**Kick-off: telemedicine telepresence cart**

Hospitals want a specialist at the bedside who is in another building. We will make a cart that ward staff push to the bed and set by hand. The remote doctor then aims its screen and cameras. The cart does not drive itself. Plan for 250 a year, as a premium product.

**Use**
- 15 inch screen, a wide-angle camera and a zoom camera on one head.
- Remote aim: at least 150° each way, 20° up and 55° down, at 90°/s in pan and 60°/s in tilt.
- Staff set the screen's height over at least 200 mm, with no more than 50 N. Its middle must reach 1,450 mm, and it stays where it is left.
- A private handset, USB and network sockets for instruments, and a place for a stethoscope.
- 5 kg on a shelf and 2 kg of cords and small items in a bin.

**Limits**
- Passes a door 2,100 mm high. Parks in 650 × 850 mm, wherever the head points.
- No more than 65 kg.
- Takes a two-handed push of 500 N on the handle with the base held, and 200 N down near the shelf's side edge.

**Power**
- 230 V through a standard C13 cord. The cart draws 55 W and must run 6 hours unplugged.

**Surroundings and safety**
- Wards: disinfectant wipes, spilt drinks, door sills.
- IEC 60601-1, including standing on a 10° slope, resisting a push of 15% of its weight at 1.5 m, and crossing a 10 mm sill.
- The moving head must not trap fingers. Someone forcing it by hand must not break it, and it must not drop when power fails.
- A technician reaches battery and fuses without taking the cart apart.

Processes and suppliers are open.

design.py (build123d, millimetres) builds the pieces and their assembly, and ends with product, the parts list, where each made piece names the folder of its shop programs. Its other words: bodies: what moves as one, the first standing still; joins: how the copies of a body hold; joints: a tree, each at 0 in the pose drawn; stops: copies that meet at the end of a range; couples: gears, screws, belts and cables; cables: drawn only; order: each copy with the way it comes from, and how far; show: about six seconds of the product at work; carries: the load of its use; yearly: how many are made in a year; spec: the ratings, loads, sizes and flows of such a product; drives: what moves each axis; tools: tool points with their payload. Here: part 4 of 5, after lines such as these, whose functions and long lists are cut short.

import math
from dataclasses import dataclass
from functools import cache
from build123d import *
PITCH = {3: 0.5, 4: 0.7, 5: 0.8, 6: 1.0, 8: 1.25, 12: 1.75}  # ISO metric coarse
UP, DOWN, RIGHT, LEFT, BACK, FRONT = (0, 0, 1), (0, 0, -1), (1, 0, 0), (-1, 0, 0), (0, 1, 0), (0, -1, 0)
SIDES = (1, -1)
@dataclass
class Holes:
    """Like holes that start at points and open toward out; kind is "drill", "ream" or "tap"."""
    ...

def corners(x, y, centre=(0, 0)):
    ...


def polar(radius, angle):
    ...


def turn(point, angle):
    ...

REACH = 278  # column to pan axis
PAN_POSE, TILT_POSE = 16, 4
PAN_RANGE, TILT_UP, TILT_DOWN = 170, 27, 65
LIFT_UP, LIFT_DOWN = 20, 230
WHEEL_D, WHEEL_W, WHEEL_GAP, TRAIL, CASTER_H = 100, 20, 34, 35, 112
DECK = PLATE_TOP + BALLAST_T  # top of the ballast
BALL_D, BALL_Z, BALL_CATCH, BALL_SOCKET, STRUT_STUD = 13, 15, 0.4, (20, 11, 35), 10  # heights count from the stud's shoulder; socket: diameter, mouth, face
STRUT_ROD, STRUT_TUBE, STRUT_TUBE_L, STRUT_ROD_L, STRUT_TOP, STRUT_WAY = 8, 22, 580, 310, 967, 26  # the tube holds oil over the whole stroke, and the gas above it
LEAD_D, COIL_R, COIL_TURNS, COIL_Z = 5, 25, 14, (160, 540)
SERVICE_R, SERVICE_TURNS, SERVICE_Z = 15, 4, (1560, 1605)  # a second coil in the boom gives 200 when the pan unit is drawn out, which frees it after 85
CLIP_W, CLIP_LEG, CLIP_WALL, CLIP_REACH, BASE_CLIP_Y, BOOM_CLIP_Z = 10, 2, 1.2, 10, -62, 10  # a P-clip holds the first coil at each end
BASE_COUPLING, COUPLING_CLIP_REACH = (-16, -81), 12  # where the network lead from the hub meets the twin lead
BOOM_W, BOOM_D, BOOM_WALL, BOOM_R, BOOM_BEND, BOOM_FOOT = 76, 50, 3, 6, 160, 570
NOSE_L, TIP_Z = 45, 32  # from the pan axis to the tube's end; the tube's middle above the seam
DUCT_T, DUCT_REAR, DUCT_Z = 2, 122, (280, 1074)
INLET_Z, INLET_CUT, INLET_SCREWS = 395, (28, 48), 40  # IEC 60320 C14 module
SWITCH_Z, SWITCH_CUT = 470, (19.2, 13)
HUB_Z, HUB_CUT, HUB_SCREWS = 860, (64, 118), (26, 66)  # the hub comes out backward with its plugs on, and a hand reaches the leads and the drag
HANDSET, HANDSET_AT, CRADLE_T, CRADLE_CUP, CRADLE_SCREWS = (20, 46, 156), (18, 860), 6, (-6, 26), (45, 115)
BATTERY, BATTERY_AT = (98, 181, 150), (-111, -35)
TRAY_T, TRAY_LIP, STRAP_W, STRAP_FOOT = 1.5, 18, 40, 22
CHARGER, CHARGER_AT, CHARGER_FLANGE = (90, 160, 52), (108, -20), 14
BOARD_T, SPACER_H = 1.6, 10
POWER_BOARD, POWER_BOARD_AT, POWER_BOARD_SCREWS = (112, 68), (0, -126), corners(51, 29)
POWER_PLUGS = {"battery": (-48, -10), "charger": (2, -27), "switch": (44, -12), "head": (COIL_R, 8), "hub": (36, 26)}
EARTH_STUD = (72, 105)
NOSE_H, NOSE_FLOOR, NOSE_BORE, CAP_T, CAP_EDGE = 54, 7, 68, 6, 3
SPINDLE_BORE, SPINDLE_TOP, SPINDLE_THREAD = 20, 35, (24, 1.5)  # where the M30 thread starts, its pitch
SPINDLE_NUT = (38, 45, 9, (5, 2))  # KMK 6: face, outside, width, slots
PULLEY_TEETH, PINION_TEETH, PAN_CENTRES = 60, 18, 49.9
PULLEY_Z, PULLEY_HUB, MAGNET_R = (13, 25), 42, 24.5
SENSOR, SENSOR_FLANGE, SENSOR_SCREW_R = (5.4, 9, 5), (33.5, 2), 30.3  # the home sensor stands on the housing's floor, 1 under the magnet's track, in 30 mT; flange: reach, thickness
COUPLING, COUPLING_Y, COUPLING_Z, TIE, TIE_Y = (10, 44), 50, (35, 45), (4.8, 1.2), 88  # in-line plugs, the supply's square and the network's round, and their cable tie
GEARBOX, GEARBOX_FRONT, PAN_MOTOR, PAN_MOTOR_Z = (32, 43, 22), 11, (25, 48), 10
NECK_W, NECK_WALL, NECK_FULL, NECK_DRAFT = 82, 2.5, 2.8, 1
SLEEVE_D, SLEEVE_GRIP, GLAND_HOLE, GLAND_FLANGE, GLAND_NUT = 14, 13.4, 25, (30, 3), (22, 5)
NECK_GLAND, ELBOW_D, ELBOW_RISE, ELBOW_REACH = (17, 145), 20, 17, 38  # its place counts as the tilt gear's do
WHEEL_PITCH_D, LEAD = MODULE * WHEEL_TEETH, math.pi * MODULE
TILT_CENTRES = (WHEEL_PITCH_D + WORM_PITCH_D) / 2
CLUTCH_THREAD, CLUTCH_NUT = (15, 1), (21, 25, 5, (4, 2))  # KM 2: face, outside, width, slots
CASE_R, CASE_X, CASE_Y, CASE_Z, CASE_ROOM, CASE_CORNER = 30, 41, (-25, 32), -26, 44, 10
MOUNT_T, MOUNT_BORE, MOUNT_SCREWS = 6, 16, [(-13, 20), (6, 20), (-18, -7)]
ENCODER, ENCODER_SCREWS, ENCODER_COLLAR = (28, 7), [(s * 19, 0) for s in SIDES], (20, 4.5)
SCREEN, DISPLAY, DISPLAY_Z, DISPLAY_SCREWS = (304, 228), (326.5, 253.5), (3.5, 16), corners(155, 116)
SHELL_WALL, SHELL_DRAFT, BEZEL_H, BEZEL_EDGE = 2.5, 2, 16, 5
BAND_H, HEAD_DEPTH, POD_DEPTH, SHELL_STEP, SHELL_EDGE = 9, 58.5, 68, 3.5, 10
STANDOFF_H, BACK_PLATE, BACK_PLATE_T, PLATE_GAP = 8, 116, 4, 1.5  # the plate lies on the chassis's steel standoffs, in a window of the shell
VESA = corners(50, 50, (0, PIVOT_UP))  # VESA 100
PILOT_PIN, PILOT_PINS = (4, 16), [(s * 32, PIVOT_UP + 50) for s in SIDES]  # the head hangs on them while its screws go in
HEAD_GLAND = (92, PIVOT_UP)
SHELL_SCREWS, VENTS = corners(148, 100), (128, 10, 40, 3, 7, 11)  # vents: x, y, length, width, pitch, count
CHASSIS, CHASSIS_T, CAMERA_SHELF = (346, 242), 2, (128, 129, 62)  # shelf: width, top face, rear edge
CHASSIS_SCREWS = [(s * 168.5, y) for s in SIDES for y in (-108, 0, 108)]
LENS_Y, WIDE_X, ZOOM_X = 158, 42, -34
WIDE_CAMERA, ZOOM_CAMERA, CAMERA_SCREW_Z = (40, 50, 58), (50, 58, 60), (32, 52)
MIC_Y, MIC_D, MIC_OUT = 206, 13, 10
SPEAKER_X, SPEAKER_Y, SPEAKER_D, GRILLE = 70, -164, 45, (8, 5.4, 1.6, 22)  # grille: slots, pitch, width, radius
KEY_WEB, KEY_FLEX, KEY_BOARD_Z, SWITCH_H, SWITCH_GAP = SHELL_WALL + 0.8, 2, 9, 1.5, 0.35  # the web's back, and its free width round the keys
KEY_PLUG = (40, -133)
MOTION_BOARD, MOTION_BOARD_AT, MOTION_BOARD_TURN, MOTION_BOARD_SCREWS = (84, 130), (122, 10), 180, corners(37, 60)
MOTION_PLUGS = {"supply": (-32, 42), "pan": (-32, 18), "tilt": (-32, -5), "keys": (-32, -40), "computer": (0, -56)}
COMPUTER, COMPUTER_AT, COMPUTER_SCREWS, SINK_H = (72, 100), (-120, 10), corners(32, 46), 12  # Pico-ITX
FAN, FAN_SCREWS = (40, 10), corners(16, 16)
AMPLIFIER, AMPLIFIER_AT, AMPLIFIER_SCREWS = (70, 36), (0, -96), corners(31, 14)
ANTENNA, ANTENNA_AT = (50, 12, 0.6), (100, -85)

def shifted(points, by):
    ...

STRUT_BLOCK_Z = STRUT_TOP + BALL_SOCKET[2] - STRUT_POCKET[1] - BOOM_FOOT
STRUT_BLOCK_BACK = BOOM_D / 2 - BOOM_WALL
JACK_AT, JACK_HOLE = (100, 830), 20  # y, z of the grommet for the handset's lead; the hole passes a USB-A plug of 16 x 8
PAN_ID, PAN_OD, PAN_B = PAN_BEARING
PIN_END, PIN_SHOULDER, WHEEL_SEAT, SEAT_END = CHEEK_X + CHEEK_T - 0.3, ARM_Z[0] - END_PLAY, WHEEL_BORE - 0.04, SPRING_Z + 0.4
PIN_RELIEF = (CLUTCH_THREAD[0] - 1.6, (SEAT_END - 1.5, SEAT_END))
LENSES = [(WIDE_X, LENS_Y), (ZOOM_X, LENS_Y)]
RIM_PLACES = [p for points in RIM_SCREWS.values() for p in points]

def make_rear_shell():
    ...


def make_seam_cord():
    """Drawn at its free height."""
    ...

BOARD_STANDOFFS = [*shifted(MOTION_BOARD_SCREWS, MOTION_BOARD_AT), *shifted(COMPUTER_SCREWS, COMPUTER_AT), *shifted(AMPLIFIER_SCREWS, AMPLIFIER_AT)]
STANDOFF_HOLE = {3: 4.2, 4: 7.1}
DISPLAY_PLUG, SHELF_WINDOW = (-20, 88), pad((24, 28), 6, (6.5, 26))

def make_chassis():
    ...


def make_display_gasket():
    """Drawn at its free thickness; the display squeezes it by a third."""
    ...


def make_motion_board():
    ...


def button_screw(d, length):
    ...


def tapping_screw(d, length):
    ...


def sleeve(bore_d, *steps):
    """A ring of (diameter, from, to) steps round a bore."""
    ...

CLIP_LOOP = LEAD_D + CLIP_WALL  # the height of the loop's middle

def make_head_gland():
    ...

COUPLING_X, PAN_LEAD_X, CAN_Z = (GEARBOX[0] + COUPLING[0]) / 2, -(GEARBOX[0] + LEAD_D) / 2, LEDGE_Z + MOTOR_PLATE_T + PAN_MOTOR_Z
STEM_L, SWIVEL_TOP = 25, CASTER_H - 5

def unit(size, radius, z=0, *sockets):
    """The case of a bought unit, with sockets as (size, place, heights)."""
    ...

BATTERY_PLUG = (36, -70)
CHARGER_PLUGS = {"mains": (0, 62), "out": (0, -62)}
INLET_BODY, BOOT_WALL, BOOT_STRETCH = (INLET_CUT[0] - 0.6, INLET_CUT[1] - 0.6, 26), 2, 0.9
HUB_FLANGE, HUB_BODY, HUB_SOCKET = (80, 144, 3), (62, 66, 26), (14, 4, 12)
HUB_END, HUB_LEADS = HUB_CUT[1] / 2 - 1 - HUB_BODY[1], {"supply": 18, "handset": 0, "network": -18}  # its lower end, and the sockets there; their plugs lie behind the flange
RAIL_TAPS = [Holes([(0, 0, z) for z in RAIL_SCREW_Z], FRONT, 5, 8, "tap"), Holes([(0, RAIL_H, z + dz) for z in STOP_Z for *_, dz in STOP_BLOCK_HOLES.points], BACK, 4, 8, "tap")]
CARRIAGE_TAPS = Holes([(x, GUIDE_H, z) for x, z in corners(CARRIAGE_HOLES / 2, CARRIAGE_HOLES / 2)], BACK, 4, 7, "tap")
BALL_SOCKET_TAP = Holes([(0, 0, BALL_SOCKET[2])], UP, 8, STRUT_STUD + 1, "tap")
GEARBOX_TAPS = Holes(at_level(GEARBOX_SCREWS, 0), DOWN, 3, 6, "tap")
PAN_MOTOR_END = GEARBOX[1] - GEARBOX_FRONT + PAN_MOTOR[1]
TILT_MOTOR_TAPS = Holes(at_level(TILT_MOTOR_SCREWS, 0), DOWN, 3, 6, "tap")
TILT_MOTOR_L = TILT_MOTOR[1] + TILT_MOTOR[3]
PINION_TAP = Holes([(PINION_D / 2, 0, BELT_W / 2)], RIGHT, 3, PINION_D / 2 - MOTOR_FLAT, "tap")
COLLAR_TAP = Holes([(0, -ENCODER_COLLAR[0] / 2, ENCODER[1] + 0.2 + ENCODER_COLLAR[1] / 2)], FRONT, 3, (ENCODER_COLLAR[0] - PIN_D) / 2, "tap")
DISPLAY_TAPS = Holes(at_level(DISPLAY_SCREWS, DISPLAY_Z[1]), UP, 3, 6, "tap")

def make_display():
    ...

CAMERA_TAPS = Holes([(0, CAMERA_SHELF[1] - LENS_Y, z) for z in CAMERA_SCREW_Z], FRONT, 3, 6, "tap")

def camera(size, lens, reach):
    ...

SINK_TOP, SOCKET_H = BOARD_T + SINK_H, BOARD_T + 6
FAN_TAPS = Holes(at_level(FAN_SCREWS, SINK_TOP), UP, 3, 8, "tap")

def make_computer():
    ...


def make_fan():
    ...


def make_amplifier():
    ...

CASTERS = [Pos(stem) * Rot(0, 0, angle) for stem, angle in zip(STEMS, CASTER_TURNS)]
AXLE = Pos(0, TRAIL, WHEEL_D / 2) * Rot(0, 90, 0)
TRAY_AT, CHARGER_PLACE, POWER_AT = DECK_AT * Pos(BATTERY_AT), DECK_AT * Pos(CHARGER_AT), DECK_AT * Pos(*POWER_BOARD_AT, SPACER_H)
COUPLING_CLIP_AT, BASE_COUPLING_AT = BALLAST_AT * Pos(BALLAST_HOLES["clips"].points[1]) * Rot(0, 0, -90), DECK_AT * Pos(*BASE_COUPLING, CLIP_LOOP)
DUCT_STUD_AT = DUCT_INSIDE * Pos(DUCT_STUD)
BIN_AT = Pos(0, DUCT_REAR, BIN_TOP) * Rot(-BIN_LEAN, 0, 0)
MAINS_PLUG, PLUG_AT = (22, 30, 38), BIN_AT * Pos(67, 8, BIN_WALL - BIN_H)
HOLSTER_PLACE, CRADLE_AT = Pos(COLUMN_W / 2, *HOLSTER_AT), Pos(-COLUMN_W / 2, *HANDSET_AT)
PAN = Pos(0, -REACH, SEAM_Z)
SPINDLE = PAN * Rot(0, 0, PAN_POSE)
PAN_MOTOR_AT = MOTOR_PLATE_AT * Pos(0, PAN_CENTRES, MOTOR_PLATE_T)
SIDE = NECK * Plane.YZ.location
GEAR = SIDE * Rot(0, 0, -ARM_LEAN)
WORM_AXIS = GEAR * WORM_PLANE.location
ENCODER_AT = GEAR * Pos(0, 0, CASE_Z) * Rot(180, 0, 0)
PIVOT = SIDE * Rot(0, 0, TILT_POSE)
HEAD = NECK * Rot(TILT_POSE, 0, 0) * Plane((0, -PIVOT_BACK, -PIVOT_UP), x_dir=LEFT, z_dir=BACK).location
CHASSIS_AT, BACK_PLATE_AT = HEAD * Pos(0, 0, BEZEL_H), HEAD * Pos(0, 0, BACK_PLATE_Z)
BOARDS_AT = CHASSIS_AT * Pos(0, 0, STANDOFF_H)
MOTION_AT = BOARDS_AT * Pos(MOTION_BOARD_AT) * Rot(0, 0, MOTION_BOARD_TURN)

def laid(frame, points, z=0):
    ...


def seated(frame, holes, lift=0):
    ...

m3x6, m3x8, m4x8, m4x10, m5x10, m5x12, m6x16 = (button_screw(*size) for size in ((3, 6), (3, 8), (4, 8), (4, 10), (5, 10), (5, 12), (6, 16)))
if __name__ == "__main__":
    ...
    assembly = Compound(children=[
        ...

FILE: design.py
        HEAD * Pos(0, 0, SHELL_WALL) * make_display_gasket(),  # Display gasket-1
        HEAD * make_display(),  # Display-1
        CHASSIS_AT * make_chassis(),  # Chassis-1
        *[place * m3x6 for place in laid(CHASSIS_AT, DISPLAY_SCREWS, CHASSIS_T)],  # Display screw
        *[place * tapping_screw(2.9, 9.5) for place in laid(CHASSIS_AT, CHASSIS_SCREWS, CHASSIS_T)],  # Chassis screw
        *[place * sleeve(3, (STANDOFF_HOLE[3], 0, STANDOFF_H)) for place in laid(CHASSIS_AT, BOARD_STANDOFFS)],  # Board standoff
        *[place * sleeve(4, (STANDOFF_HOLE[4], 0, STANDOFF_H)) for place in laid(CHASSIS_AT, VESA)],  # Mount standoff
        *[place * sleeve(0, (PILOT_PIN[0], 0, PILOT_PIN[1])) for place in laid(CHASSIS_AT, PILOT_PINS)],  # Pilot pin
        *[place * sleeve(4, (STANDOFF_HOLE[4], 0, HEAD_DEPTH - SHELL_WALL - BEZEL_H)) for place in laid(CHASSIS_AT, SHELL_SCREWS)],  # Shell standoff
        HEAD * Pos(LENSES[0]) * camera(WIDE_CAMERA, 22, 3),  # Wide camera-1
        HEAD * Pos(LENSES[1]) * camera(ZOOM_CAMERA, 46, 18),  # Zoom camera-1
        *[place * m3x6 for at in LENSES for place in seated(HEAD * Pos(at), CAMERA_TAPS, CHASSIS_T)],  # Camera screw
        MOTION_AT * make_motion_board(),  # Motion board-1
        BOARDS_AT * Pos(COMPUTER_AT) * make_computer(),  # Computer-1
        BOARDS_AT * Pos(AMPLIFIER_AT) * make_amplifier(),  # Amplifier-1
        *[place * m3x6 for place in laid(BOARDS_AT, BOARD_STANDOFFS, BOARD_T)],  # Board screw
        BOARDS_AT * Pos(*COMPUTER_AT, SINK_TOP) * make_fan(),  # Fan-1
        *[place * button_screw(3, 16) for place in seated(BOARDS_AT * Pos(COMPUTER_AT), FAN_TAPS, FAN[1])],  # Fan screw
        HEAD * make_rear_shell(),  # Rear shell-1
        HEAD * make_seam_cord(),  # Seam cord-1
        HEAD * Pos(*HEAD_GLAND, HEAD_DEPTH) * make_head_gland(),  # Head gland-1
        *[HEAD * Pos(s * ANTENNA_AT[0], ANTENNA_AT[1], HEAD_DEPTH - SHELL_WALL - ANTENNA[2]) * unit(ANTENNA, 1) for s in SIDES],  # Antenna
        *[place * m4x10 for place in laid(HEAD, SHELL_SCREWS, HEAD_DEPTH)],  # Shell screw
        *[place * m3x8 for place in laid(HEAD, RIM_PLACES, BEZEL_H + SHELL_WALL)],  # Rim screw
    ])


# ---- The product


def made(name, material, finish, **more):
    return {name: {"folder": name.lower().replace(" ", "_"), "material": material, "finish": finish, **more}}


def standard(size, *names):
    return {name: {"bought": size} for name in names}


def bought(name, what, material, finish, grams, *holes, **more):
    threads = [t for h in holes for t in (h.threads() if isinstance(h, Holes) else [h])]
    return {name: {"bought": what, "material": material, "finish": finish, "grams": grams, **({"threads": threads} if threads else {}), **more}}


def thread(male, d, start, end, pitch=None):
    return {"male": male, "d": d, "pitch": pitch or PITCH[d], "from": [0, 0, start], "to": [0, 0, end]}


def each(name, *numbers):
    """Copies 1 to n, or those from a first to a last number."""
    return [f"{name}-{k}" for k in range(numbers[0] if len(numbers) > 1 else 1, numbers[-1] + 1)]


def one(*names):
    return [name + "-1" for name in names]


def spot(frame, point=(0, 0, 0)):
    return [round(v, 3) for v in (frame * Pos(point)).position]


def heading(frame, way):
    return [round(v, 6) for v in (frame * Pos(way)).position - frame.position]


WORLD = Pos()


def put(copies, way=UP, travel=30, frame=WORLD, **more):
    return {"put": [copies] if isinstance(copies, str) else copies, "from": heading(frame, way), "travel": travel, **more}


def group(name, first, *steps):
    return {"group": name, "steps": [{"put": [first] if isinstance(first, str) else first}, *steps]}


def cable(d, finish, *legs):
    """Legs are (body, frame, corners); each corner is rounded to its own radius, or to a little over three diameters."""
    points = [(body, Vector(spot(frame, p[:3])), p[3] if len(p) > 3 else 3.3 * d) for body, frame, corners_ in legs for p in corners_]
    ways = [(b[1] - a[1]).normalized() for a, b in zip(points, points[1:])]
    through = [(points[0][0], points[0][1], ways[0])]
    for (body, at, radius), before, after in zip(points[1:], ways, ways[1:]):
        back = radius * math.tan(math.radians(before.get_angle(after) / 2))
        through += [(body, at - before * back, before), (body, at + after * back, after)]
    through.append((points[-1][0], points[-1][1], ways[-1]))
    kept = [p for k, p in enumerate(through) if k == 0 or (p[1] - through[k - 1][1]).length > 1]
    return {"d": d, "finish": finish, "through": [[body, [round(v, 2) for v in at], [round(v, 3) for v in way]] for body, at, way in kept]}


def coil(centre, radius, z, quarters, start=0):
    """Corners of a coil round an upright axis."""
    return [(*shifted([polar(radius * math.sqrt(2), start + 45 + 90 * k)], centre)[0], z[0] + (z[1] - z[0]) * k / (quarters - 1), radius) for k in range(quarters)]


def power_plug(name, *heights):
    return [(*POWER_PLUGS[name], z) for z in heights]


def motion_plug(name, *heights):
    return [(*shifted([turn(MOTION_PLUGS[name], MOTION_BOARD_TURN)], MOTION_BOARD_AT)[0], z) for z in heights]


def computer_plug(x, row, *heights):
    return [(COMPUTER_AT[0] + x, COMPUTER_AT[1] + row * 44, z) for z in heights]


def from_hub(name, lane):
    """Down from the hub's socket and round a loop, which lets the hub be drawn out."""
    x, y = HUB_LEADS[name], HUB_SOCKET_AT[0]
    return [(x, *HUB_SOCKET_AT), (x, y, 680), (x, 75, 680), (x, 75, 760), (lane, y, 760), (lane, y, 270)]


def over_tilt(d, finish, neck, head):
    """From the elbow's mouth to the head's gland a cable finds its own curve."""
    first, second = cable(d, finish, *neck), cable(d, finish, ("head", HEAD, head))
    return {**first, "through": first["through"] + second["through"]}


def in_sleeve(name, d, finish, legs, inside, drop=45):
    """A lead that comes down the neck, runs through elbow and sleeve, and drops from the head's gland to a height."""
    (a, b), (x, y) = BUNDLE[name], NECK_GLAND
    straight = [(x + a, y + 35, b - 19)] * (name != "tilt")
    elbow = [*straight, (x + a, y - b, b - 19), (x + a, y - b, b + ELBOW_Z), (x + a, y - ELBOW_REACH, b + ELBOW_Z)]
    return over_tilt(d, finish, [*legs, ("neck", GEAR, elbow)], [*[(HEAD_GLAND[0] - b, HEAD_GLAND[1] - a, z) for z in (GLAND_TOP, drop)], *inside])


def over_lift(k):
    """One half of the twin lead, 0 the upper: through the clip on the ballast, the coil, the clip in the boom's foot and the service coil, to its coupling."""
    step, z = (0.5 - k) * LEAD_D, COUPLING_Z[k]
    turns, half = coil((0, 4), COIL_R, [end + LEAD_D * (1 - k) for end in COIL_Z], 4 * COIL_TURNS), 2 * COIL_TURNS + 2
    start, rise = [(COIL_R, y, DECK + CLIP_LOOP + step) for y in (BASE_COUPLING[1], BASE_CLIP_Y + 14)], STRUT_BLOCK_BACK - CLIP_LOOP - step
    first, *between, last = coil((0, 0), SERVICE_R, [end + LEAD_D * (1 - k) for end in SERVICE_Z], 4 * SERVICE_TURNS)
    service = [(first[0] + LEAD_D * (1 - k), *first[1:]), *between, (last[0] + LEAD_D * k, *last[1:])]
    return [("base", WORLD, [*start, *turns[:half]]), ("boom", WORLD, [*turns[half:], (COIL_R, rise, BOOM_FOOT - 12 + step), (COIL_R, rise, STRUT_TOP + 100), *service, (COUPLING_X, z - TIP_Z, 1740)]),
            ("boom", PAN, [(COUPLING_X, REACH + z - TIP_Z, z, BOOM_BEND + z - TIP_Z), (COUPLING_X, COUPLING_Y + COUPLING[1], z)])]


def over_pan(start, x, y, back, depth):
    """From the cable tie down through the spindle, at x and y in its bore, and round the neck's bend."""
    place = turn((x, y), -PAN_POSE)
    return [("boom", PAN, [*start, (x, y, 53)]), ("neck", SIDE, [(place[1], 275 + place[1], place[0]), (82, back + 125, depth + 6), (back, 165, depth)])]


WHITE, PAINT, BLACK, GREY = "#eceae4 plastic", "#eceae4 paint", "black plastic", "#6d716f plastic"
CASTER, GUIDE = "twin-wheel swivel castor 100 mm, M12 stem, total lock, 80 kg", "linear guide size 15, rail tapped from below, two carriages"
GAS_SPRING = f"friction gas spring 8/22 with release valve, stroke 260, tube {STRUT_TUBE_L} long, oil-damped both ways, bled to 115 N at mid stroke and within 9 N of that at its ends, holds 20 N either way"
PAN_GEARMOTOR, TILT_GEARMOTOR = "right-angle DC gear motor 24 V 12 W, 45:1, back-drivable, 0.8 N m, 60 rpm, with encoder", "planetary DC gear motor 24 V 20 W, 6:1, 0.3 N m, 600 rpm, with encoder"
TILT_ENCODER, PAN_BALL_BEARING = "absolute magnetic encoder 5 V, 12 mm hollow shaft", "ball bearing 6906-2RS, 30 x 47 x 9"
PLUG_Z, SOCKET_Z, POWER_PLUG_Z = BEZEL_H + STANDOFF_H + BOARD_T + 2, BEZEL_H + STANDOFF_H + SOCKET_H, BOARD_T + 2
HUB_SOCKET_AT, ELBOW_Z, GLAND_TOP = (DUCT_REAR - HUB_BODY[2] / 2, HUB_Z + HUB_END - HUB_SOCKET[1]), -NECK_W / 2 - ELBOW_RISE, HEAD_DEPTH + GLAND_FLANGE[1] + GLAND_NUT[1]
BUNDLE = dict(zip(("tilt", "supply", "network", "pan"), corners(2.6, 2.6)))  # where each lead lies in the sleeve

pieces = {
    **made("Base plate", "mild steel S235", "dark grey paint"),
    **made("Ballast", "mild steel S235", "zinc steel"),
    **made("Hood", "ABS V0", WHITE),
    **made("Hood block", "ABS", WHITE),
    **made("Battery tray", "galvanised steel DX51D", "zinc steel"),
    **made("Battery strap", "galvanised steel DX51D", "zinc steel"),
    **made("Power board", "FR4", "green plastic"),
    **made("Column", "aluminium 6063-T6", PAINT),
    **made("Collar", "acetal (POM)", WHITE),
    **made("Boom", "aluminium 6063-T6", PAINT),
    **made("Strut block", "aluminium 6061-T6", "aluminium"),
    **made("Strut foot", "mild steel S235", "zinc steel"),
    **made("Stop block", "aluminium 6061-T6", "aluminium"),
    **made("Drag body", "aluminium 6061-T6", "aluminium"),
    **made("Drag pad", "acetal (POM)", WHITE),
    **made("Drag spring", "spring steel", "steel"),
    **made("Duct", "aluminium 5052-H32", PAINT),
    **made("Shelf", "ABS", WHITE),
    **made("Shelf bracket", "aluminium 5052-H32", PAINT),
    **made("Handle", "mild steel S235", "#8fb0d0 paint"),
    **made("Bin", "ABS", WHITE),
    **made("Holster", "PA12", BLACK),
    **made("Pan housing", "aluminium 6061-T6", PAINT),
    **made("Nose cap", "PA12", PAINT),
    **made("Pan barrel", "aluminium 6061-T6", PAINT),
    **made("Pan spindle", "steel C45", "blackened steel", threads=[thread(True, PAN_ID, SPINDLE_THREAD[0], SPINDLE_TOP, SPINDLE_THREAD[1])]),
    **made("Pan pulley", "aluminium 6061-T6", "aluminium"),
    **made("Motor plate", "stainless steel 304", "stainless steel"),
    **made("Neck arm", "aluminium 6061-T6", "aluminium"),
    **made("Gear case", "aluminium 6061-T6", "aluminium"),
    **made("Motor mount", "aluminium 6061-T6", "aluminium"),
    **made("Worm", "alloy steel 42CrMo4", "steel"),
    **made("Pivot pin", "alloy steel 42CrMo4", "steel", threads=[thread(True, CLUTCH_THREAD[0], -PIN_SHOULDER, PIN_RELIEF[1][0], CLUTCH_THREAD[1])]),
    **made("Clutch washer", "spring steel", "steel"),
    **made("Neck cover left", "PC-ABS V0", WHITE),
    **made("Neck cover right", "PC-ABS V0", WHITE),
    **made("Cheek", "aluminium 7075-T6", PAINT),
    **made("Back plate", "aluminium 5052-H32", PAINT),
    **made("Bezel", "PC-ABS V0", WHITE),
    **made("Rear shell", "PC-ABS V0", WHITE),
    **made("Chassis", "aluminium 5052-H32", "aluminium"),
    **made("Display gasket", "foam", "black foam"),
    **made("Control panel", "PC", "#3f78b0 plastic"),
    **made("Key mat left", "silicone", "#cfd2d8 rubber"),
    **made("Key mat right", "silicone", "#cfd2d8 rubber"),
    **made("Key board", "FR4", "green plastic"),
    **made("Motion board", "FR4", "green plastic"),
    **made("Wide lens ring", "ABS", BLACK),
    **made("Zoom lens hood", "ABS", BLACK),
    **standard("ISO4762 M3x8", "Tilt motor screw"), **standard("ISO4762 M3x12", "Mount screw"), **standard("ISO4762 M3x20", "Case screw"),
    **standard("ISO4762 M4x8", "Carriage screw"), **standard("ISO4762 M4x16", "Barrel screw"),
    **standard("ISO4762 M5x20", "Hood screw"), **standard("ISO4762 M6x25", "Arm bolt"), **standard("ISO4762 M8x30", "Ballast screw"), **standard("ISO4762 M8x55", "Column bolt"),
    **standard("ISO7380 M3x6", "Power board screw", "Clip screw", "Display screw", "Camera screw", "Board screw", "Pan motor screw"),
    **standard("ISO7380 M3x8", "Inlet screw", "Hub screw", "Sensor screw", "Encoder screw", "Cover screw", "Rim screw"), **standard("ISO7380 M3x16", "Fan screw"),
    **standard("ISO7380 M4x8", "Duct screw", "Shelf screw", "Holster screw"), **standard("ISO7380 M4x10", "Charger screw", "Bin screw", "Tip screw", "Shell screw", "Plate screw", "Head screw", "Drag screw"),
    **standard("ISO7380 M5x10", "Earth screw", "Bracket screw"), **standard("ISO7380 M5x12", "Strap screw", "Pivot screw"),
    **standard("ISO7380 M6x16", "Strut screw", "Foot screw"), **standard("ISO7380 M6x35", "Handle screw"),
    **standard("ISO10642 M3x12", "Cap screw"), **standard("ISO10642 M4x12", "Cradle screw", "Cheek screw"), **standard("ISO10642 M4x14", "Stop screw"),
    **standard("ISO10642 M5x10", "Rail screw"), **standard("ISO10642 M8x30", "Collar screw"),
    **standard("ISO4026 M3x4", "Pinion set screw", "Encoder set screw"), **standard("ISO4026 M12x12", "Drag set screw"),
    **standard("TAPPING 2.2x6.5", "Key board screw"), **standard("TAPPING 2.9x9.5", "Chassis screw"),
    **standard("STUD M5x12", "Earth stud"), **standard("STUD M4x16", "Pilot pin"), **standard("ISO7040 M5", "Earth nut"), **standard("ISO7040 M12", "Caster nut"),
    **standard("CLINCH M3", "Inlet nut", "Hub nut"), **standard("CLINCH M4", "Bin nut"), **standard("CLINCH M6", "Handle nut"),
    **standard("INSERT M3x6", "Rim insert"), **standard("INSERT M4x6", "Shelf insert"), **standard("INSERT M5x10", "Hood insert"),
    **standard("STANDOFF M3x8", "Board standoff"), **standard("STANDOFF M4x8", "Mount standoff"), **standard("STANDOFF M4x40", "Shell standoff"),
    **standard("ISO2338 3x12", "Case dowel"), **standard("ISO2338 4x8", "Rest pin"), **standard("MAGNET 3x2", "Home magnet"),
    **standard("BEARING 6001", "Pivot bearing inner", "Pivot bearing outer"),

    **standard("BEARING 626", "Worm foot bearing inner", "Worm foot bearing outer"), **standard("BEARING 6900", "Worm top bearing inner", "Worm top bearing outer"),
    **bought("Pan bearing inner", PAN_BALL_BEARING, "steel", "steel", 19), **bought("Pan bearing outer", PAN_BALL_BEARING, "steel", "steel", 33),
    **bought("Stop pin", "ISO 8734 hardened dowel pin 3 x 14", "steel", "steel", 0.8), **bought("Tilt stop pin", "ISO 8734 hardened dowel pin 6 x 16", "steel", "steel", 3.5),
    **bought("Clutch spring", "DIN 2093 disc spring A 31.5, 31.5 x 16.3 x 1.75, free height 2.45", "steel", "blackened steel", 7.8),
    **bought("Clutch nut", "DIN 981 KM 2 locknut M15 x 1", "steel", "steel", 10, thread(False, CLUTCH_THREAD[0], 0, CLUTCH_NUT[2], CLUTCH_THREAD[1])),
    **bought("Earth washer", "DIN 6798 serrated lock washer M5", "steel", "zinc steel", 0.3), **bought("Handle spacer", "spacer tube 10 x 6.4 x 20", "steel", "zinc steel", 7),
    **bought("Battery pad", "self-adhesive foam strip 40 x 150 x 3", "foam", "black foam", 2), **bought("Harness clip", "P-clip for a twin cable of 5 x 10", "PA6", BLACK, 1),
    **bought("Hood seal", "self-adhesive EPDM sponge strip 8 thick, from the roll", "foam", "grey foam", 5), **bought("Inlet boot", "insulating boot for a C14 inlet module", "rubber", "black rubber", 10),
    **bought("Cable bush", "push-in cable bush for a hole of 20, with a rounded mouth", "PA6", BLACK, 2), **bought("Lead tie", "cable tie 4.8 x 200", "PA6", BLACK, 1),
    **bought("Network coupling", "M8 in-line connector pair, 4 poles, D-coded, screened", "PA6", BLACK, 12), **bought("Coupling clip", "P-clip for a diameter of 10", "PA6", BLACK, 1),
    **bought("Supply coupling", "latching wire-to-wire connector pair, 4.2 pitch, 2 x 2 poles, 9 A, for 1 mm2", "PA6", WHITE, 6),
    **bought("Neck gland", "split snap-in cable gland, elbow, for a hole of 25, clamps 12 to 14", "PA6", WHITE, 10), **bought("Head gland", "split snap-in cable gland for a hole of 25, clamps 12 to 14", "PA6", WHITE, 4),
    **bought("Seam cord", "silicone sponge cord 1.5, from the roll", "foam", "grey foam", 1), **bought("Duct sill", "self-adhesive EPDM pad 60 x 25 x 5", "rubber", "grey rubber", 9),
    **bought("Buffer", "polyurethane buffer 25 x 8 x 12, 80 Shore A", "rubber", "black rubber", 3), **bought("Stop bush", "polyurethane bush 3 x 7 x 10, 90 Shore A", "rubber", "black rubber", 0.4),
    **bought("Ball stud", "DIN 71803 ball stud 13, M8", "steel", "zinc steel", 18, thread(True, 8, 0, -STRUT_STUD)),
    **bought("Ball socket", "axial snap-on ball socket 13, M8", "PA6", BLACK, 7, BALL_SOCKET_TAP),
    **bought("Worm wheel", "throated worm wheel, module 1, 40 teeth, bore 16, for a single-start right-hand worm of 14 at 27 centres", "phosphor bronze", "bronze", 95),
    **bought("Pivot washer", "ISO 7093 washer M5", "steel", "stainless steel", 1.5),
    **bought("Key", "DIN 6885 parallel key 4 x 4 x 12", "steel", "steel", 1.4),
    **bought("Spindle nut", "KMK 6 locknut M30 x 1.5 with its own locking screw", "steel", "steel", 50, thread(False, PAN_ID, 0, SPINDLE_NUT[2], SPINDLE_THREAD[1])),
    **bought("Board spacer", "hexagon spacer M3 x 10, male and female", "brass", "brass", 2, thread(True, 3, 0, -6), thread(False, 3, SPACER_H, SPACER_H - 7)),
    **bought("Caster stem", CASTER, "steel", "zinc steel", 80, thread(True, 12, CASTER_H, CASTER_H + STEM_L)),
    **bought("Caster fork", CASTER, "PA6", "#858a8a plastic", 200), **bought("Caster wheels", CASTER, "PA6", GREY, 300),
    **bought("Guide rail", GUIDE, "steel", "steel", 650, *RAIL_TAPS), **bought("Carriage", GUIDE, "steel", "steel", 150, CARRIAGE_TAPS),
    **bought("Gas spring tube", GAS_SPRING, "steel", "black paint", 420, thread(True, 8, 0, STRUT_STUD)),
    **bought("Gas spring rod", GAS_SPRING, "steel", "chrome", 130, thread(True, 8, 0, -STRUT_STUD)),
    **bought("Battery", "LiFePO4 battery 25.6 V 15 Ah with protection board and thermistor", "ABS", "dark grey plastic", 3700),
    **bought("Charger", "medical supply and LiFePO4 charger 100-240 V in, two outputs: 30 V 4 A for the load, 29.2 V 3 A for the battery, 210 W, enclosed", "aluminium", "aluminium", 1000),
    **bought("Earth lug", "ring terminal M5, 1.5 mm2", "copper", "tin", 2),
    **bought("Mains inlet", "IEC 60320 C14 inlet 250 V with two-pole switch and 2 x T3.15 A fuses", "PA6", BLACK, 35),
    **bought("Cord connector", "IEC 60320 C13 connector 250 V 10 A", "PVC", GREY, 20), **bought("Mains plug", "hospital-grade mains plug with earth", "PVC", GREY, 40),
    **bought("Main switch", "snap-in rocker switch 36 V DC 16 A", "PA6", BLACK, 6),
    **bought("Port hub", "USB-over-Ethernet panel hub 9-36 V, 4 x USB-A and RJ45, isolated", "ABS", BLACK, 140),
    **bought("Handset grommet", "slit rubber grommet 20 x 3 x 2", "rubber", "black rubber", 2),
    **bought("Handle plug", "ribbed tube plug 22 x 2", "TPE", WHITE, 4), **bought("Handle saddle", "saddle washer M6 for a tube of 22", "aluminium", "aluminium", 3),
    **bought("Handset cradle", "handset cradle, USB, with hook switch", "ABS", WHITE, 50), **bought("Handset", "privacy handset", "ABS", WHITE, 120),
    **bought("Warning sign", "self-adhesive safety sign against pushing, 60 across, laminated", "PVC", "#c8322b plastic", 2),
    **bought("Pan motor", PAN_GEARMOTOR, "steel", "steel", 190, GEARBOX_TAPS), **bought("Pan motor shaft", PAN_GEARMOTOR, "steel", "steel", 6),
    **bought("Pan pinion", "timing pulley HTD 3M, 18 teeth, bore 6", "aluminium", "aluminium", 6, PINION_TAP),
    **bought("Pan belt", "timing belt HTD 225-3M-9", "rubber", "black rubber", 6),
    **bought("Home sensor", "Hall switch 5 V, flange mount", "PA6", BLACK, 2),
    **bought("Tilt motor", TILT_GEARMOTOR, "steel", "steel", 340, TILT_MOTOR_TAPS), **bought("Tilt motor shaft", TILT_GEARMOTOR, "steel", "steel", 6),
    **bought("Tilt encoder", TILT_ENCODER, "PA6", BLACK, 10), **bought("Tilt encoder hub", TILT_ENCODER, "aluminium", "aluminium", 4, COLLAR_TAP),
    **bought("Display", "15 inch 1024 x 768 LCD with cover glass, 12 V 10 W", "glass", "#8fcdf0 plastic", 1250, DISPLAY_TAPS),
    **bought("Wide camera", "wide-angle USB camera 5 V 1 W", "aluminium", BLACK, 110, CAMERA_TAPS), **bought("Zoom camera", "26x zoom block camera 12 V 4 W", "aluminium", BLACK, 260, CAMERA_TAPS),
    **bought("Zoom window", "dark coated glass window 68 x 2", "glass", "black glass", 18),
    **bought("Microphone", "directional microphone capsule in rubber mount", "aluminium", "#b8b8b4 paint", 5), **bought("Speaker", "loudspeaker 45 mm, 4 ohm 3 W", "steel", BLACK, 40),
    **bought("Computer", "Pico-ITX computer 9-36 V 15 W with 12 V 3 A and 5 V outputs, RS-232, Ethernet, heat sink, SSD and Wi-Fi", "aluminium", "black paint", 210, FAN_TAPS),
    **bought("Fan", "fan 40 x 10, 12 V 1 W", "PBT", BLACK, 14), **bought("Amplifier", "stereo amplifier 12 V 2 x 3 W with echo cancelling", "FR4", "green plastic", 22),
    **bought("Antenna", "self-adhesive dual-band Wi-Fi antenna", "FR4", BLACK, 1)}

bodies = {
    "base": ["Base plate-1"],
    **{f"caster {k}": [f"Caster fork-{k}"] for k in range(1, 5)},
    **{f"wheels {k}": [f"Caster wheels-{k}"] for k in range(1, 5)},
    "boom": [*one("Boom", "Strut block", "Gas spring tube", "Pan housing", "Nose cap", "Pan barrel", "Stop pin", "Motor plate", "Pan motor", "Pan belt", "Home sensor", "Sensor screw", "Lead tie"),
             *one("Stop bush", "Supply coupling"), "Network coupling-2", "Harness clip-2", "Clip screw-2", "Ball stud-2", "Ball socket-2",
             *each("Carriage", 2), *each("Carriage screw", 8), *each("Strut screw", 2), *each("Tip screw", 4), *each("Cap screw", 2), *each("Barrel screw", 4),
             *each("Pan bearing outer", 2), *each("Plate screw", 2), *each("Pan motor screw", 4)],
    "pinion": one("Pan motor shaft", "Pan pinion", "Pinion set screw"),
    "neck": [*one("Pan spindle", "Key", "Pan pulley", "Home magnet", "Spindle nut", "Neck arm", "Gear case", "Worm foot bearing outer", "Worm top bearing outer", "Motor mount", "Tilt motor",
                  "Tilt encoder", "Tilt stop pin", "Neck cover left", "Neck gland", "Neck cover right"), "Stop pin-2", *each("Pan bearing inner", 2), *each("Arm bolt", 2), *each("Case screw", 4), *each("Case dowel", 2),
             *each("Pivot bearing outer", 2), *each("Mount screw", 3), *each("Tilt motor screw", 4), *each("Encoder screw", 2), *each("Cover screw", 6), *each("Cable bush", 2)],
    "worm": one("Worm", "Tilt motor shaft", "Worm foot bearing inner", "Worm top bearing inner"),
    "head": [*one("Pivot pin", "Worm wheel", "Clutch washer", "Clutch spring", "Clutch nut", "Head gland", "Seam cord",
                  "Tilt encoder hub", "Encoder set screw", "Back plate", "Bezel", "Control panel", "Key mat left", "Key mat right", "Key board", "Microphone",
                  "Wide lens ring", "Zoom lens hood", "Zoom window", "Display gasket", "Display", "Chassis", "Wide camera", "Zoom camera", "Motion board", "Computer", "Amplifier", "Fan", "Rear shell"),
             *each("Pivot bearing inner", 2), *each("Cheek", 2), *each("Pivot washer", 2), *each("Pivot screw", 2), *each("Cheek screw", 4), *each("Head screw", 4),
             *each("Key board screw", 6), *each("Speaker", 2), *each("Display screw", 4), *each("Chassis screw", 6), *each("Board standoff", 12), *each("Mount standoff", 4), *each("Pilot pin", 2),
             *each("Shell standoff", 4), *each("Camera screw", 4), *each("Board screw", 12), *each("Fan screw", 4), *each("Antenna", 2), *each("Shell screw", 4),
             *each("Rim insert", 3), *each("Rim screw", 3)]}


def joined(copies, to, how):
    return [[copy, other, how] for copy, other in zip(copies, [to] * len(copies) if isinstance(to, str) else to)]


joins = [
    *joined(each("Hood block", 4), "Hood-1", "glue"), *joined(each("Hood insert", 4), each("Hood block", 4), "press"), *joined(each("Shelf insert", 4), "Shelf-1", "press"),
    *joined(each("Inlet nut", 2) + each("Hub nut", 4) + each("Bin nut", 2) + ["Earth stud-1"], "Duct-1", "press"), *joined(each("Handle nut", 2), "Shelf bracket-1", "press"), *joined(each("Handle plug", 2), "Handle-1", "press"),
    ["Battery pad-1", "Battery strap-1", "glue"], ["Neck gland-1", "Neck cover left-1", "snap"], ["Head gland-1", "Rear shell-1", "snap"],
    *joined(each("Buffer", 2), each("Stop block", 2), "glue"), *joined(each("Ball socket", 2), each("Ball stud", 2), "snap"), ["Network coupling-1", "Coupling clip-1", "clamp"],
    *joined(each("Rim insert", 3), "Bezel-1", "press"), ["Seam cord-1", "Rear shell-1", "glue"], ["Stop pin-1", "Stop bush-1", "press"],
    ["Handset grommet-1", "Duct-1", "snap"], ["Main switch-1", "Duct-1", "snap"], ["Cord connector-1", "Mains inlet-1", "press"],
    ["Hood seal-1", "Hood-1", "glue"], ["Duct sill-1", "Duct-1", "glue"], ["Inlet boot-1", "Mains inlet-1", "press"], ["Rest pin-1", "Column-1", "press"],
    *joined(["Supply coupling-1", "Network coupling-2", "Lead tie-1"], ["Lead tie-1"] * 2 + ["Pan motor-1"], "tie"),
    ["Mains plug-1", "Bin-1", "rests"], ["Handset-1", "Handset cradle-1", "rests"], ["Warning sign-1", "Column-1", "glue"],
    *joined(each("Pan bearing outer", 2) + ["Stop bush-1"], "Pan barrel-1", "press"), *joined(each("Pan bearing inner", 2) + each("Cable bush", 2) + ["Stop pin-2"], "Pan spindle-1", "press"),
    ["Home magnet-1", "Pan pulley-1", "glue"], ["Clutch nut-1", "Pivot pin-1", "glue"],
    *joined(each("Case dowel", 2) + ["Pivot bearing outer-1"], "Gear case-1", "press"), *joined(["Pivot bearing outer-2", "Tilt stop pin-1"], "Neck arm-1", "press"),
    *joined(one("Worm foot bearing inner", "Worm top bearing inner"), "Worm-1", "press"), ["Worm foot bearing outer-1", "Gear case-1", "glue"],
    *joined(one("Control panel", "Microphone", "Wide lens ring", "Zoom lens hood", "Display gasket") + each("Speaker", 2), "Bezel-1", "glue"), ["Zoom window-1", "Zoom lens hood-1", "glue"],
    *joined(each("Board standoff", 12) + each("Mount standoff", 4) + each("Shell standoff", 4) + each("Pilot pin", 2), "Chassis-1", "press"), *joined(each("Antenna", 2), "Rear shell-1", "glue")]

# Pan and tilt have the controller's ranges; their stop pins lie just beyond them.
joints = [
    *[{"name": f"swivel {k}", "type": "hinge", "on": "base", "moves": f"caster {k}", "at": spot(place, (0, 0, SWIVEL_TOP)), "axis": UP} for k, place in enumerate(CASTERS, 1)],
    *[{"name": f"wheel {k}", "type": "hinge", "on": f"caster {k}", "moves": f"wheels {k}", "at": spot(place * AXLE), "axis": heading(place, RIGHT)} for k, place in enumerate(CASTERS, 1)],
    {"name": "lift", "type": "slide", "on": "base", "moves": "boom", "at": [0, 0, STRUT_TOP], "axis": UP, "range": [-LIFT_DOWN, LIFT_UP], "holds_by": ["Gas spring tube-1", "Gas spring rod-1"]},
    {"name": "pan", "type": "hinge", "on": "boom", "moves": "neck", "at": spot(PAN), "axis": UP, "range": [-PAN_RANGE - PAN_POSE, PAN_RANGE - PAN_POSE]},
    {"name": "pan motor", "type": "hinge", "on": "boom", "moves": "pinion", "at": spot(PAN_MOTOR_AT), "axis": UP},
    {"name": "tilt", "type": "hinge", "on": "neck", "moves": "head", "at": spot(SIDE), "axis": heading(SIDE, UP), "range": [-TILT_UP - TILT_POSE, TILT_DOWN - TILT_POSE]},
    {"name": "tilt motor", "type": "hinge", "on": "neck", "moves": "worm", "at": spot(WORM_AXIS), "axis": heading(WORM_AXIS, UP)}]

# Screws that join metal to metal in the boom, neck and head mount, the ball studs, the drag's set screw and the clutch nut go in with medium thread locker; those through PC-ABS go in dry.
# The clutch is set to 8 N m on the bench, before the pivot goes into its case, which is packed with grease and closed by its sealed bearings.
# The gas spring is bled until the finished head floats at mid stroke. Spring and drag then hold 31 N either way, 22 N more than the stroke's ends ask, and the drag's screw adds 14 N as gas is lost.
# The lift takes 40 N at most; pressing the display's top edge slips the clutch only above 42 N. Without gas, the spring's oil lets the boom down onto its buffer at 0.2 m/s.
# The strut block is pushed up the boom on a rod, beside the twin lead, and held there while its screws go in.
# To change the gas spring: raise the boom, lay the cart on its back, take off the strut foot, and pull the spring out from below.
# All leads are made and tested with their plugs on, and no two plugs in one place are alike. The hub's two leads go in with the duct, and hang out of its opening until the hub is plugged and screwed on.
# The twin lead goes in with the boom; with the hood raised, its lower plugs are drawn out through the notch and it is clipped. Its upper plugs are drawn out of the boom's tip and mated there.
# The head's leads are plugged with its shell slid back along the neck, which is also how fan, computer and boards are reached; then the sleeve is zipped round them and the glands are closed on it.
# For battery, charger and fuses: unplug the cord, take out the four hood screws and slide the hood 200 up the column.
HOOD_RAISED = {copy: [0, 0, 200] for copy in one("Hood", "Hood seal") + each("Hood block", 4) + each("Hood insert", 4)}
order = [
    {"put": ["Base plate-1"]},
    *[put([f"Caster stem-{k}", f"Caster fork-{k}", f"Caster wheels-{k}"], DOWN) for k in range(1, 5)], put(each("Caster nut", 4)),
    put("Ballast-1"), put(each("Ballast screw", 4)),
    group("column", "Column-1", put("Rest pin-1", FRONT)), put("@column"), put(each("Column bolt", 4), DOWN, 50),
    put("Battery tray-1"), put("Battery-1"), group("strap", "Battery strap-1", put("Battery pad-1", DOWN, 170)), put("@strap", UP, 180), put(each("Strap screw", 4)),
    put("Charger-1"), put(each("Charger screw", 4)), put(each("Board spacer", 4)), put("Power board-1"), put(each("Power board screw", 4)), put("Earth lug-1"), put("Earth washer-1"), put("Earth screw-1"),
    *[group(f"block {k}", f"Hood block-{k}", put(f"Hood insert-{k}", DOWN)) for k in range(1, 5)],
    group("hood", "Hood-1", *[put(f"@block {k}", DOWN) for k in range(1, 5)], put("Hood seal-1", DOWN, 240)), put("@hood", UP, 1000),
    group("duct", "Duct-1", put(each("Inlet nut", 2) + each("Hub nut", 4) + each("Bin nut", 2), FRONT, 60), put("Earth stud-1", BACK), put("Earth lug-2", FRONT, 60), put("Earth nut-1", FRONT, 60),
          put("Mains inlet-1", BACK), put(each("Inlet screw", 2), BACK), put("Inlet boot-1", FRONT, 60), put("Main switch-1", BACK), put("Duct sill-1", BACK)),
    {"put": ["@duct"], "path": [[0, 0, 80], [0, 80, 0]]}, put(each("Duct screw", 3), RIGHT), put(each("Duct screw", 4, 6), LEFT),
    *[group(f"stop {k}", f"Stop block-{k}", put(f"Buffer-{k}", way)) for k, way in ((1, UP), (2, DOWN))],
    group("guide", ["Guide rail-1", *each("Carriage", 2)], put("@stop 1", BACK), put("@stop 2", BACK), put(each("Stop screw", 4), BACK)),
    group("strut block", "Strut block-1", put("Ball stud-2", DOWN, 40)),
    group("boom", "Boom-1", put("Collar-1", DOWN, 540), {"put": ["@strut block"], "path": [[0, -2, 0], [0, 0, -STRUT_BLOCK_Z - 50]]}, put(each("Strut screw", 2), BACK),
          put("Harness clip-2", DOWN), put("Clip screw-2", FRONT, 60), put("@guide", FRONT), put(each("Carriage screw", 8), BACK, 60)),
    put("@boom", UP, 1000), put(each("Rail screw", 4), FRONT), put(each("Collar screw", 4), UP, 40),
    group("gas spring", one("Gas spring tube", "Gas spring rod"), put("Ball socket-1", DOWN), put("Ball socket-2")), put("@gas spring", DOWN, STRUT_TOP - 50),
    group("strut foot", "Strut foot-1", put("Ball stud-1")), put("@strut foot", DOWN, 40), put(each("Foot screw", 2), DOWN),
    group("base coupling", "Coupling clip-1", put("Network coupling-1", RIGHT, 40)),
    *[put(copy, aside=HOOD_RAISED) for copy in ("Harness clip-1", "Clip screw-1", "@base coupling", "Clip screw-3")], put(each("Hood screw", 4), DOWN),
    put("Drag body-1", BACK, 110), put(each("Drag screw", 2), BACK, 70), *[put(copy, BACK, 110) for copy in one("Drag pad", "Drag spring", "Drag set screw")],
    group("bracket", "Shelf bracket-1", put(each("Handle nut", 2), FRONT), put(each("Handle saddle", 2), BACK), put("Handle-1", BACK, 100), put(each("Handle spacer", 2), BACK),
          put(each("Handle screw", 2), BACK, 40), put(each("Handle plug", 2), FRONT)),
    put("@bracket", BACK, 120), put(each("Bracket screw", 2), RIGHT), put(each("Bracket screw", 3, 4), LEFT),
    group("shelf", "Shelf-1", put(each("Shelf insert", 4), DOWN)), put("@shelf", BACK, 180), put(each("Shelf screw", 4), DOWN, 110),
    put("Bin-1", BACK, 80), put(each("Bin screw", 2), BACK), put("Mains plug-1", UP, 180), put("Cord connector-1", BACK),
    put("Holster-1", RIGHT), put(each("Holster screw", 2), RIGHT, 45), put("Handset cradle-1", LEFT), put(each("Cradle screw", 2), LEFT), {"put": ["Handset-1"], "path": [[0, 0, 30], [-50, 0, 0]]},
    put("Warning sign-1", FRONT),
    put("Handset grommet-1", LEFT), put("Port hub-1", BACK, 40), put(each("Hub screw", 4), BACK),
    group("spindle", "Pan spindle-1", put("Stop pin-2")),
    group("barrel", "Pan barrel-1", put("Stop bush-1", DOWN), put("Stop pin-1", DOWN), put(one("Pan bearing inner", "Pan bearing outer"), DOWN), put(["Pan bearing inner-2", "Pan bearing outer-2"]),
          put("@spindle", DOWN, 110), {"put": ["Key-1"], "path": [heading(SPINDLE, (4, 0, 0)), [0, 0, 40]]}),
    group("pulley", "Pan pulley-1", put("Home magnet-1", DOWN)),
    group("pan drive", "Motor plate-1", put(one("Pan motor", "Pan motor shaft")), put(each("Pan motor screw", 4), DOWN), put("Pan pinion-1", DOWN), put("Pinion set screw-1", RIGHT),
          put("Supply coupling-1", RIGHT), put("Network coupling-2", RIGHT), {"put": ["Lead tie-1"], "in_place": "tied"}, {"put": ["Pan belt-1"], "path": [[0, 16, 0], [0, 0, -30]]}),
    group("pan unit", "Pan housing-1", put("@barrel", DOWN, 45), put(each("Barrel screw", 4), UP, 70), put("Home sensor-1", UP, 60), put("Sensor screw-1", UP, 60),
          put("@pulley", UP, 60), put("Spindle nut-1", UP, 40), put("Cable bush-1"), put("Cable bush-2", DOWN), put("@pan drive", UP, 50), put(each("Plate screw", 2), UP, 40)),
    put("@pan unit", FRONT, 110), put(each("Tip screw", 4), DOWN), put("Nose cap-1"), put(each("Cap screw", 2)),
    group("worm", "Worm-1", put(one("Worm top bearing inner", "Worm top bearing outer"), UP, 25, WORM_AXIS)),
    group("pivot", "Pivot pin-1", *[put(copy, DOWN, 60, PIVOT) for copy in one("Worm wheel", "Clutch washer", "Clutch spring", "Clutch nut")]),
    group("tilt drive", "Motor mount-1", put(one("Tilt motor", "Tilt motor shaft"), UP, 30, WORM_AXIS), put(each("Tilt motor screw", 4), DOWN, 30, WORM_AXIS)),
    group("arm", "Neck arm-1", put(["Pivot bearing inner-2", "Pivot bearing outer-2"], DOWN, 20, GEAR), put("Tilt stop pin-1", DOWN, 20, GEAR)),
    group("neck", "Gear case-1", put(each("Case dowel", 2), UP, 20, GEAR), put(one("Pivot bearing inner", "Pivot bearing outer"), UP, 45, GEAR),
          put(one("Worm foot bearing inner", "Worm foot bearing outer"), UP, 60, WORM_AXIS), put("@pivot", UP, 75, GEAR),
          put("@worm", UP, 60, WORM_AXIS, lead=LEAD, at=spot(WORM_AXIS)), put("@tilt drive", UP, 30, WORM_AXIS), put(each("Mount screw", 3), UP, 110, WORM_AXIS),
          put("@arm", UP, 45, GEAR), put(each("Case screw", 4), UP, 30, GEAR), put(one("Tilt encoder", "Tilt encoder hub"), DOWN, 30, GEAR), put(each("Encoder screw", 2), DOWN, 30, GEAR),
          put("Encoder set screw-1", FRONT, 20, ENCODER_AT)),
    put("@neck", UP, 80, SIDE), put(each("Arm bolt", 2), UP, 40, SIDE),
    put("Neck cover left-1", DOWN, 80, SIDE), put(each("Cover screw", 3), DOWN, 70, SIDE), put("Neck gland-1", DOWN, 20, SIDE),
    put("Neck cover right-1", UP, 60, SIDE), put(each("Cover screw", 4, 6), UP, 30, SIDE),
    *[put(f"{name}-{k}", way, 20, SIDE) for k, way in ((1, UP), (2, DOWN)) for name in ("Cheek", "Pivot washer", "Pivot screw")],
    put("Back plate-1", DOWN, 30, HEAD), put(each("Cheek screw", 4), DOWN, 30, HEAD),
    group("computer", "Computer-1", put("Fan-1", UP, 20, HEAD), put(each("Fan screw", 4), UP, 25, HEAD)),
    group("chassis", "Chassis-1", put(each("Board standoff", 12) + each("Mount standoff", 4) + each("Shell standoff", 4) + each("Pilot pin", 2), DOWN, 45, HEAD),
          put(one("Wide camera", "Zoom camera"), BACK, 30, HEAD), put(each("Camera screw", 4), FRONT, 20, HEAD), put("Display-1", DOWN, 45, HEAD), put(each("Display screw", 4), UP, 45, HEAD),
          put(one("Motion board", "Amplifier"), UP, 45, HEAD), put("@computer", UP, 45, HEAD), put(each("Board screw", 12), UP, 45, HEAD)),
    group("hood of lens", "Zoom lens hood-1", put("Zoom window-1", DOWN, 20, HEAD)),
    group("shell", "Rear shell-1", put(each("Antenna", 2), DOWN, 50, HEAD), put("Seam cord-1", DOWN, 20, HEAD)),
    group("head", "Bezel-1", put(each("Rim insert", 3), UP, 20, HEAD), put(one("Control panel", "Microphone", "Wide lens ring"), DOWN, 25, HEAD), put("@hood of lens", DOWN, 25, HEAD),
          put(one("Key mat left", "Key mat right", "Display gasket") + each("Speaker", 2), UP, 30, HEAD), put("Key board-1", UP, 30, HEAD), put(each("Key board screw", 6), UP, 30, HEAD),
          put("@chassis", UP, 50, HEAD), put(each("Chassis screw", 6), UP, 60, HEAD), put("@shell", UP, 70, HEAD)),
    put("@head", DOWN, 60, HEAD), put(each("Head screw", 4), UP, 220, HEAD), put(each("Shell screw", 4), UP, 30, HEAD), put(each("Rim screw", 3), UP, 65, HEAD), put("Head gland-1", UP, 20, HEAD)]

# Supply rails
#   Mains 100-240 V, 2.5 A: cord, inlet with its two-pole switch and fuses, charger; its earth goes to the charger, to the lug on the ballast and to the stud in the duct.
#   Battery 25.6 V, 15 Ah (384 Wh, over 6 hours at 55 W), behind a 7.5 A fuse and the gauge's shunt. The charger's 29.2 V, 3 A output feeds nothing else, so the charge ends.
#   Load 30 V, 4 A from the charger's second output, or the battery without mains: two diodes on the power board pass the higher.
#   Switched 25.6 to 30 V, 5 A at most: main switch, power board, the hub's lead, and the supply lead (2 x 1 mm2) to the motion board.
#   Two more cores of the supply lead tell the head that mains is present and what the gauge has counted; the computer warns, and shuts down before the battery's protection trips.
#   5 V, 1 A from the motion board: its controller, both motor encoders, the home sensor, the tilt encoder and the keys.
#   12 V and 5 V from the computer: display, cameras, microphone, amplifier with its speakers, and fan.
# Data passes no board: USB ends at the hub, whose screened Ethernet lead, isolated at both ends, runs to the computer. Computer and motion board talk over RS-232.
# Supply and network lead part at the couplings in the boom's tip. From there to the neck's gland they and the pan motor's lead lie free for 530,
# so the pan twists them 320 degrees a metre; they are robot cable for 360.
# Each motor has a 3.6 A bridge on the motion board, limited to 1 A for pan and 1.8 A for tilt, and one cable, which also carries its encoder and its axis's sensor.
# There are no brakes: the worm locks the tilt, and the encoder on the pin keeps its angle if the clutch slips.
# The main switch cuts both drives, and the controller's watchdog stops them if the link drops.
cables = [
    cable(5, "grey rubber", ("base", PLUG_AT, [(0, 0, MAINS_PLUG[2])]), ("base", BIN_AT, [(67, 36, 14), (80, 76, 14), (85, 76, -140), *coil((85, 83), 7, (-196, -256), 28, 270), (85, 83, -282)]),
          ("base", WORLD, [(172, 200, 280), (60, 190, 250), (0, 185, 290), (0, 185, INLET_Z - 12), (0, DUCT_REAR + 26, INLET_Z - 12)])),
    # the mains lead hangs in a drip loop before it rises to the charger
    cable(6, "black rubber", ("base", WORLD, [(6, DUCT_REAR - INLET_BODY[2], INLET_Z), (6, 74, INLET_Z), (6, 90, DECK + 18), (48, 90, DECK + 18), (48, 90, DECK + 98)]),
          ("base", CHARGER_PLACE, [(*CHARGER_PLUGS["mains"], z) for z in (98, CHARGER[2] + 8)])),
    cable(3, "green rubber", ("base", WORLD, [(-6, DUCT_REAR - INLET_BODY[2], INLET_Z - 15), (-6, 82, INLET_Z - 15), (-6, EARTH_STUD[1], DECK + 2.5), (EARTH_STUD[0] - 16, EARTH_STUD[1], DECK + 2.5)])),
    cable(3, "green rubber", ("base", DUCT_STUD_AT, [(0, 50, INLET_BODY[2] - DUCT_T), (0, 50, 36), (0, 28, 36), (0, 28, 2), (0, 16, 2)])),
    cable(6, "black rubber", ("base", CHARGER_PLACE, [(*CHARGER_PLUGS["out"], z) for z in (CHARGER[2] + 8, 100)]), ("base", POWER_AT, power_plug("charger", 90, POWER_PLUG_Z))),
    cable(6, "red rubber", ("base", TRAY_AT, [(*BATTERY_PLUG, BATTERY[2] + TRAY_T + z) for z in (6, 27)]), ("base", POWER_AT, power_plug("battery", BATTERY[2] + TRAY_T + 17, POWER_PLUG_Z))),
    cable(5, "black rubber", ("base", WORLD, [(0, DUCT_REAR - 17, SWITCH_Z), (0, 82, SWITCH_Z), (-30, 90, 400), (-30, 90, DECK + 98), (-55.5, 85, DECK + 78), (-55.5, -112, DECK + 78)]), ("base", POWER_AT, power_plug("switch", 68, POWER_PLUG_Z))),
    cable(5, "grey rubber", ("base", WORLD, [*from_hub("supply", 26), (58, 88, DECK + 118), (58, -70, DECK + 118)]), ("base", POWER_AT, power_plug("hub", 108, POWER_PLUG_Z))),
    cable(3, "black rubber", ("base", CRADLE_AT, [(-3, HANDSET[1] / 2, 40), (-3, 44, 40), (-14, 64, 40)]),
          ("base", WORLD, [(-64, *JACK_AT), (-9, *JACK_AT), (-9, 88, 770), (HUB_LEADS["handset"], HUB_SOCKET_AT[0], 770), (HUB_LEADS["handset"], *HUB_SOCKET_AT)])),
    # the handset's coiled cord is drawn smooth, at the coil's diameter
    cable(10, "black rubber", ("base", CRADLE_AT, [(-16, 0, 0), (-16, 0, -30), (-16, -34, -272, 30), (-14, 36, -272, 30), (-13, 16, CRADLE_CUP[0])])),
    cable(LEAD_D, "black rubber", ("base", POWER_AT, [*power_plug("head", POWER_PLUG_Z, 45), (COIL_R, BASE_COUPLING[1] - POWER_BOARD_AT[1], 45)]), *over_lift(0)),
    cable(LEAD_D, "blue rubber", ("base", WORLD, [*from_hub("network", -26), (-26, 106, 210), (-55, 85, DECK + CLIP_LOOP), (-55, BASE_COUPLING[1], DECK + CLIP_LOOP)]), ("base", BASE_COUPLING_AT, [(-COUPLING[1] / 2, 0, 0)])),
    cable(LEAD_D, "blue rubber", ("base", BASE_COUPLING_AT, [(COUPLING[1] / 2, 0, 0)]), *over_lift(1)),
    in_sleeve("supply", LEAD_D, "black rubber", over_pan([(COUPLING_X, y, COUPLING_Z[0]) for y in (COUPLING_Y, COUPLING_Y - 6)], 3.5, 1.5, 140, -19), motion_plug("supply", 45, PLUG_Z)),
    in_sleeve("network", LEAD_D, "blue rubber", over_pan([(COUPLING_X, y, COUPLING_Z[1]) for y in (COUPLING_Y, COUPLING_Y - 6)], 0, -4, 135, -12),
              [(90, 100, 36), *[(COMPUTER_AT[0] - 10, COMPUTER_AT[1] + y, SOCKET_Z - 3) for y in (88, 48)]]),
    in_sleeve("pan", LEAD_D, "grey rubber", [("boom", PAN_MOTOR_AT, [(x, PAN_MOTOR_END + y, PAN_MOTOR_Z) for x, y in ((9, 0), (9, 18), (-28, 18))]),
                                             *over_pan([(PAN_LEAD_X, y, CAN_Z) for y in (TIE_Y + 14, 36)], -3.5, 1.5, 133, -19)], motion_plug("pan", 45, PLUG_Z)),
    in_sleeve("tilt", 4, "grey rubber", [("neck", GEAR, [(TILT_CENTRES, CASE_Y[1] + MOUNT_T + TILT_MOTOR_L + y, 5) for y in (0, 14)])], motion_plug("tilt", 41, PLUG_Z), 41),
    # the sleeve round those four: smooth polyurethane, zipped on
    over_tilt(SLEEVE_D, "#eceae4 rubber", [("neck", GEAR, [(NECK_GLAND[0], NECK_GLAND[1] - ELBOW_REACH + y, ELBOW_Z) for y in (GLAND_NUT[1], 0)])], [(*HEAD_GLAND, GLAND_TOP - z) for z in (0, GLAND_NUT[1])]),
    cable(2, "grey rubber", ("boom", PAN, [(-MAGNET_R, SENSOR[1] / 2, NOSE_FLOOR + SENSOR[2] / 2), (-26, 18, NOSE_FLOOR + SENSOR[2] / 2), (-26, 18, CAN_Z - 7), (-12, PAN_CENTRES - GEARBOX_FRONT, CAN_Z - 7)])),
    cable(2, "grey rubber", ("neck", GEAR, [(0, ENCODER[0] / 2, CASE_Z - 4), (0, 26, CASE_Z - 4), (37, 44, CASE_Z - 4), (37, 110, CASE_Z), (37, 110, -11)])),
    cable(4, "black rubber", ("head", HEAD, [*motion_plug("computer", PLUG_Z, 52), (105, 94, 52), (-96, 94, 52), *computer_plug(14, 1, 52, SOCKET_Z)])),
    cable(3, "grey rubber", ("head", HEAD, [(*KEY_PLUG, KEY_BOARD_Z + BOARD_T + 2), (*KEY_PLUG, 42), (163, -62, 42), (163, 25, 42), *motion_plug("keys", 42, PLUG_Z)])),
    cable(4, "black rubber", ("head", HEAD, [(*DISPLAY_PLUG, DISPLAY_Z[1] + 4), (*DISPLAY_PLUG, 47), (-90, DISPLAY_PLUG[1], 47), *computer_plug(20, 1, 47, SOCKET_Z)])),
    cable(3, "black rubber", ("head", HEAD, [(ZOOM_X + ZOOM_CAMERA[0] / 2, 150, 48), (2, 150, 48), (2, 100, 48), (-100, 100, 48), *computer_plug(8, 1, 48, SOCKET_Z)])),
    cable(3, "black rubber", ("head", HEAD, [(WIDE_X - WIDE_CAMERA[0] / 2, 150, 48), (11, 150, 48), (11, 106, 43), (-110, 106, 43), *computer_plug(-4, 1, 43, SOCKET_Z)])),
    cable(2, "grey rubber", ("head", HEAD, [(0, MIC_Y, 12), (0, MIC_Y, 19), (13, 195, 19), (13, 172, 26), (6, 150, 36), (6, 112, 36), (-120, 112, 40), *computer_plug(-16, 1, 40, SOCKET_Z)])),
    cable(3, "black rubber", ("head", HEAD, [(AMPLIFIER_AT[0], AMPLIFIER_AT[1] + 14, z) for z in (SOCKET_Z, 43)] + [(-90, -76, 43), *computer_plug(16, -1, 43, SOCKET_Z)])),
    *[cable(3, "red rubber", ("head", HEAD, [(s * 16, AMPLIFIER_AT[1] - 14, SOCKET_Z), (s * 16, AMPLIFIER_AT[1] - 14, 48), (s * SPEAKER_X, SPEAKER_Y, 48), (s * SPEAKER_X, SPEAKER_Y, SHELL_WALL + 20)])) for s in SIDES],
    cable(2, "red rubber", ("head", HEAD, [(COMPUTER_AT[0] - 12, COMPUTER_AT[1] - FAN[0] / 2, 43), *computer_plug(-12, -1, 43, SOCKET_Z)])),
    *[cable(1.5, "black rubber", ("head", HEAD, [(s * ANTENNA_AT[0], ANTENNA_AT[1] + ANTENNA[1] / 2, 55), (s * ANTENNA_AT[0], -72 - 2 * s, 53.5), *[(-130, -74, 53.5)] * (s > 0), *computer_plug(-20 - 3 * s, -1, 53.5, SOCKET_Z)])) for s in SIDES]]
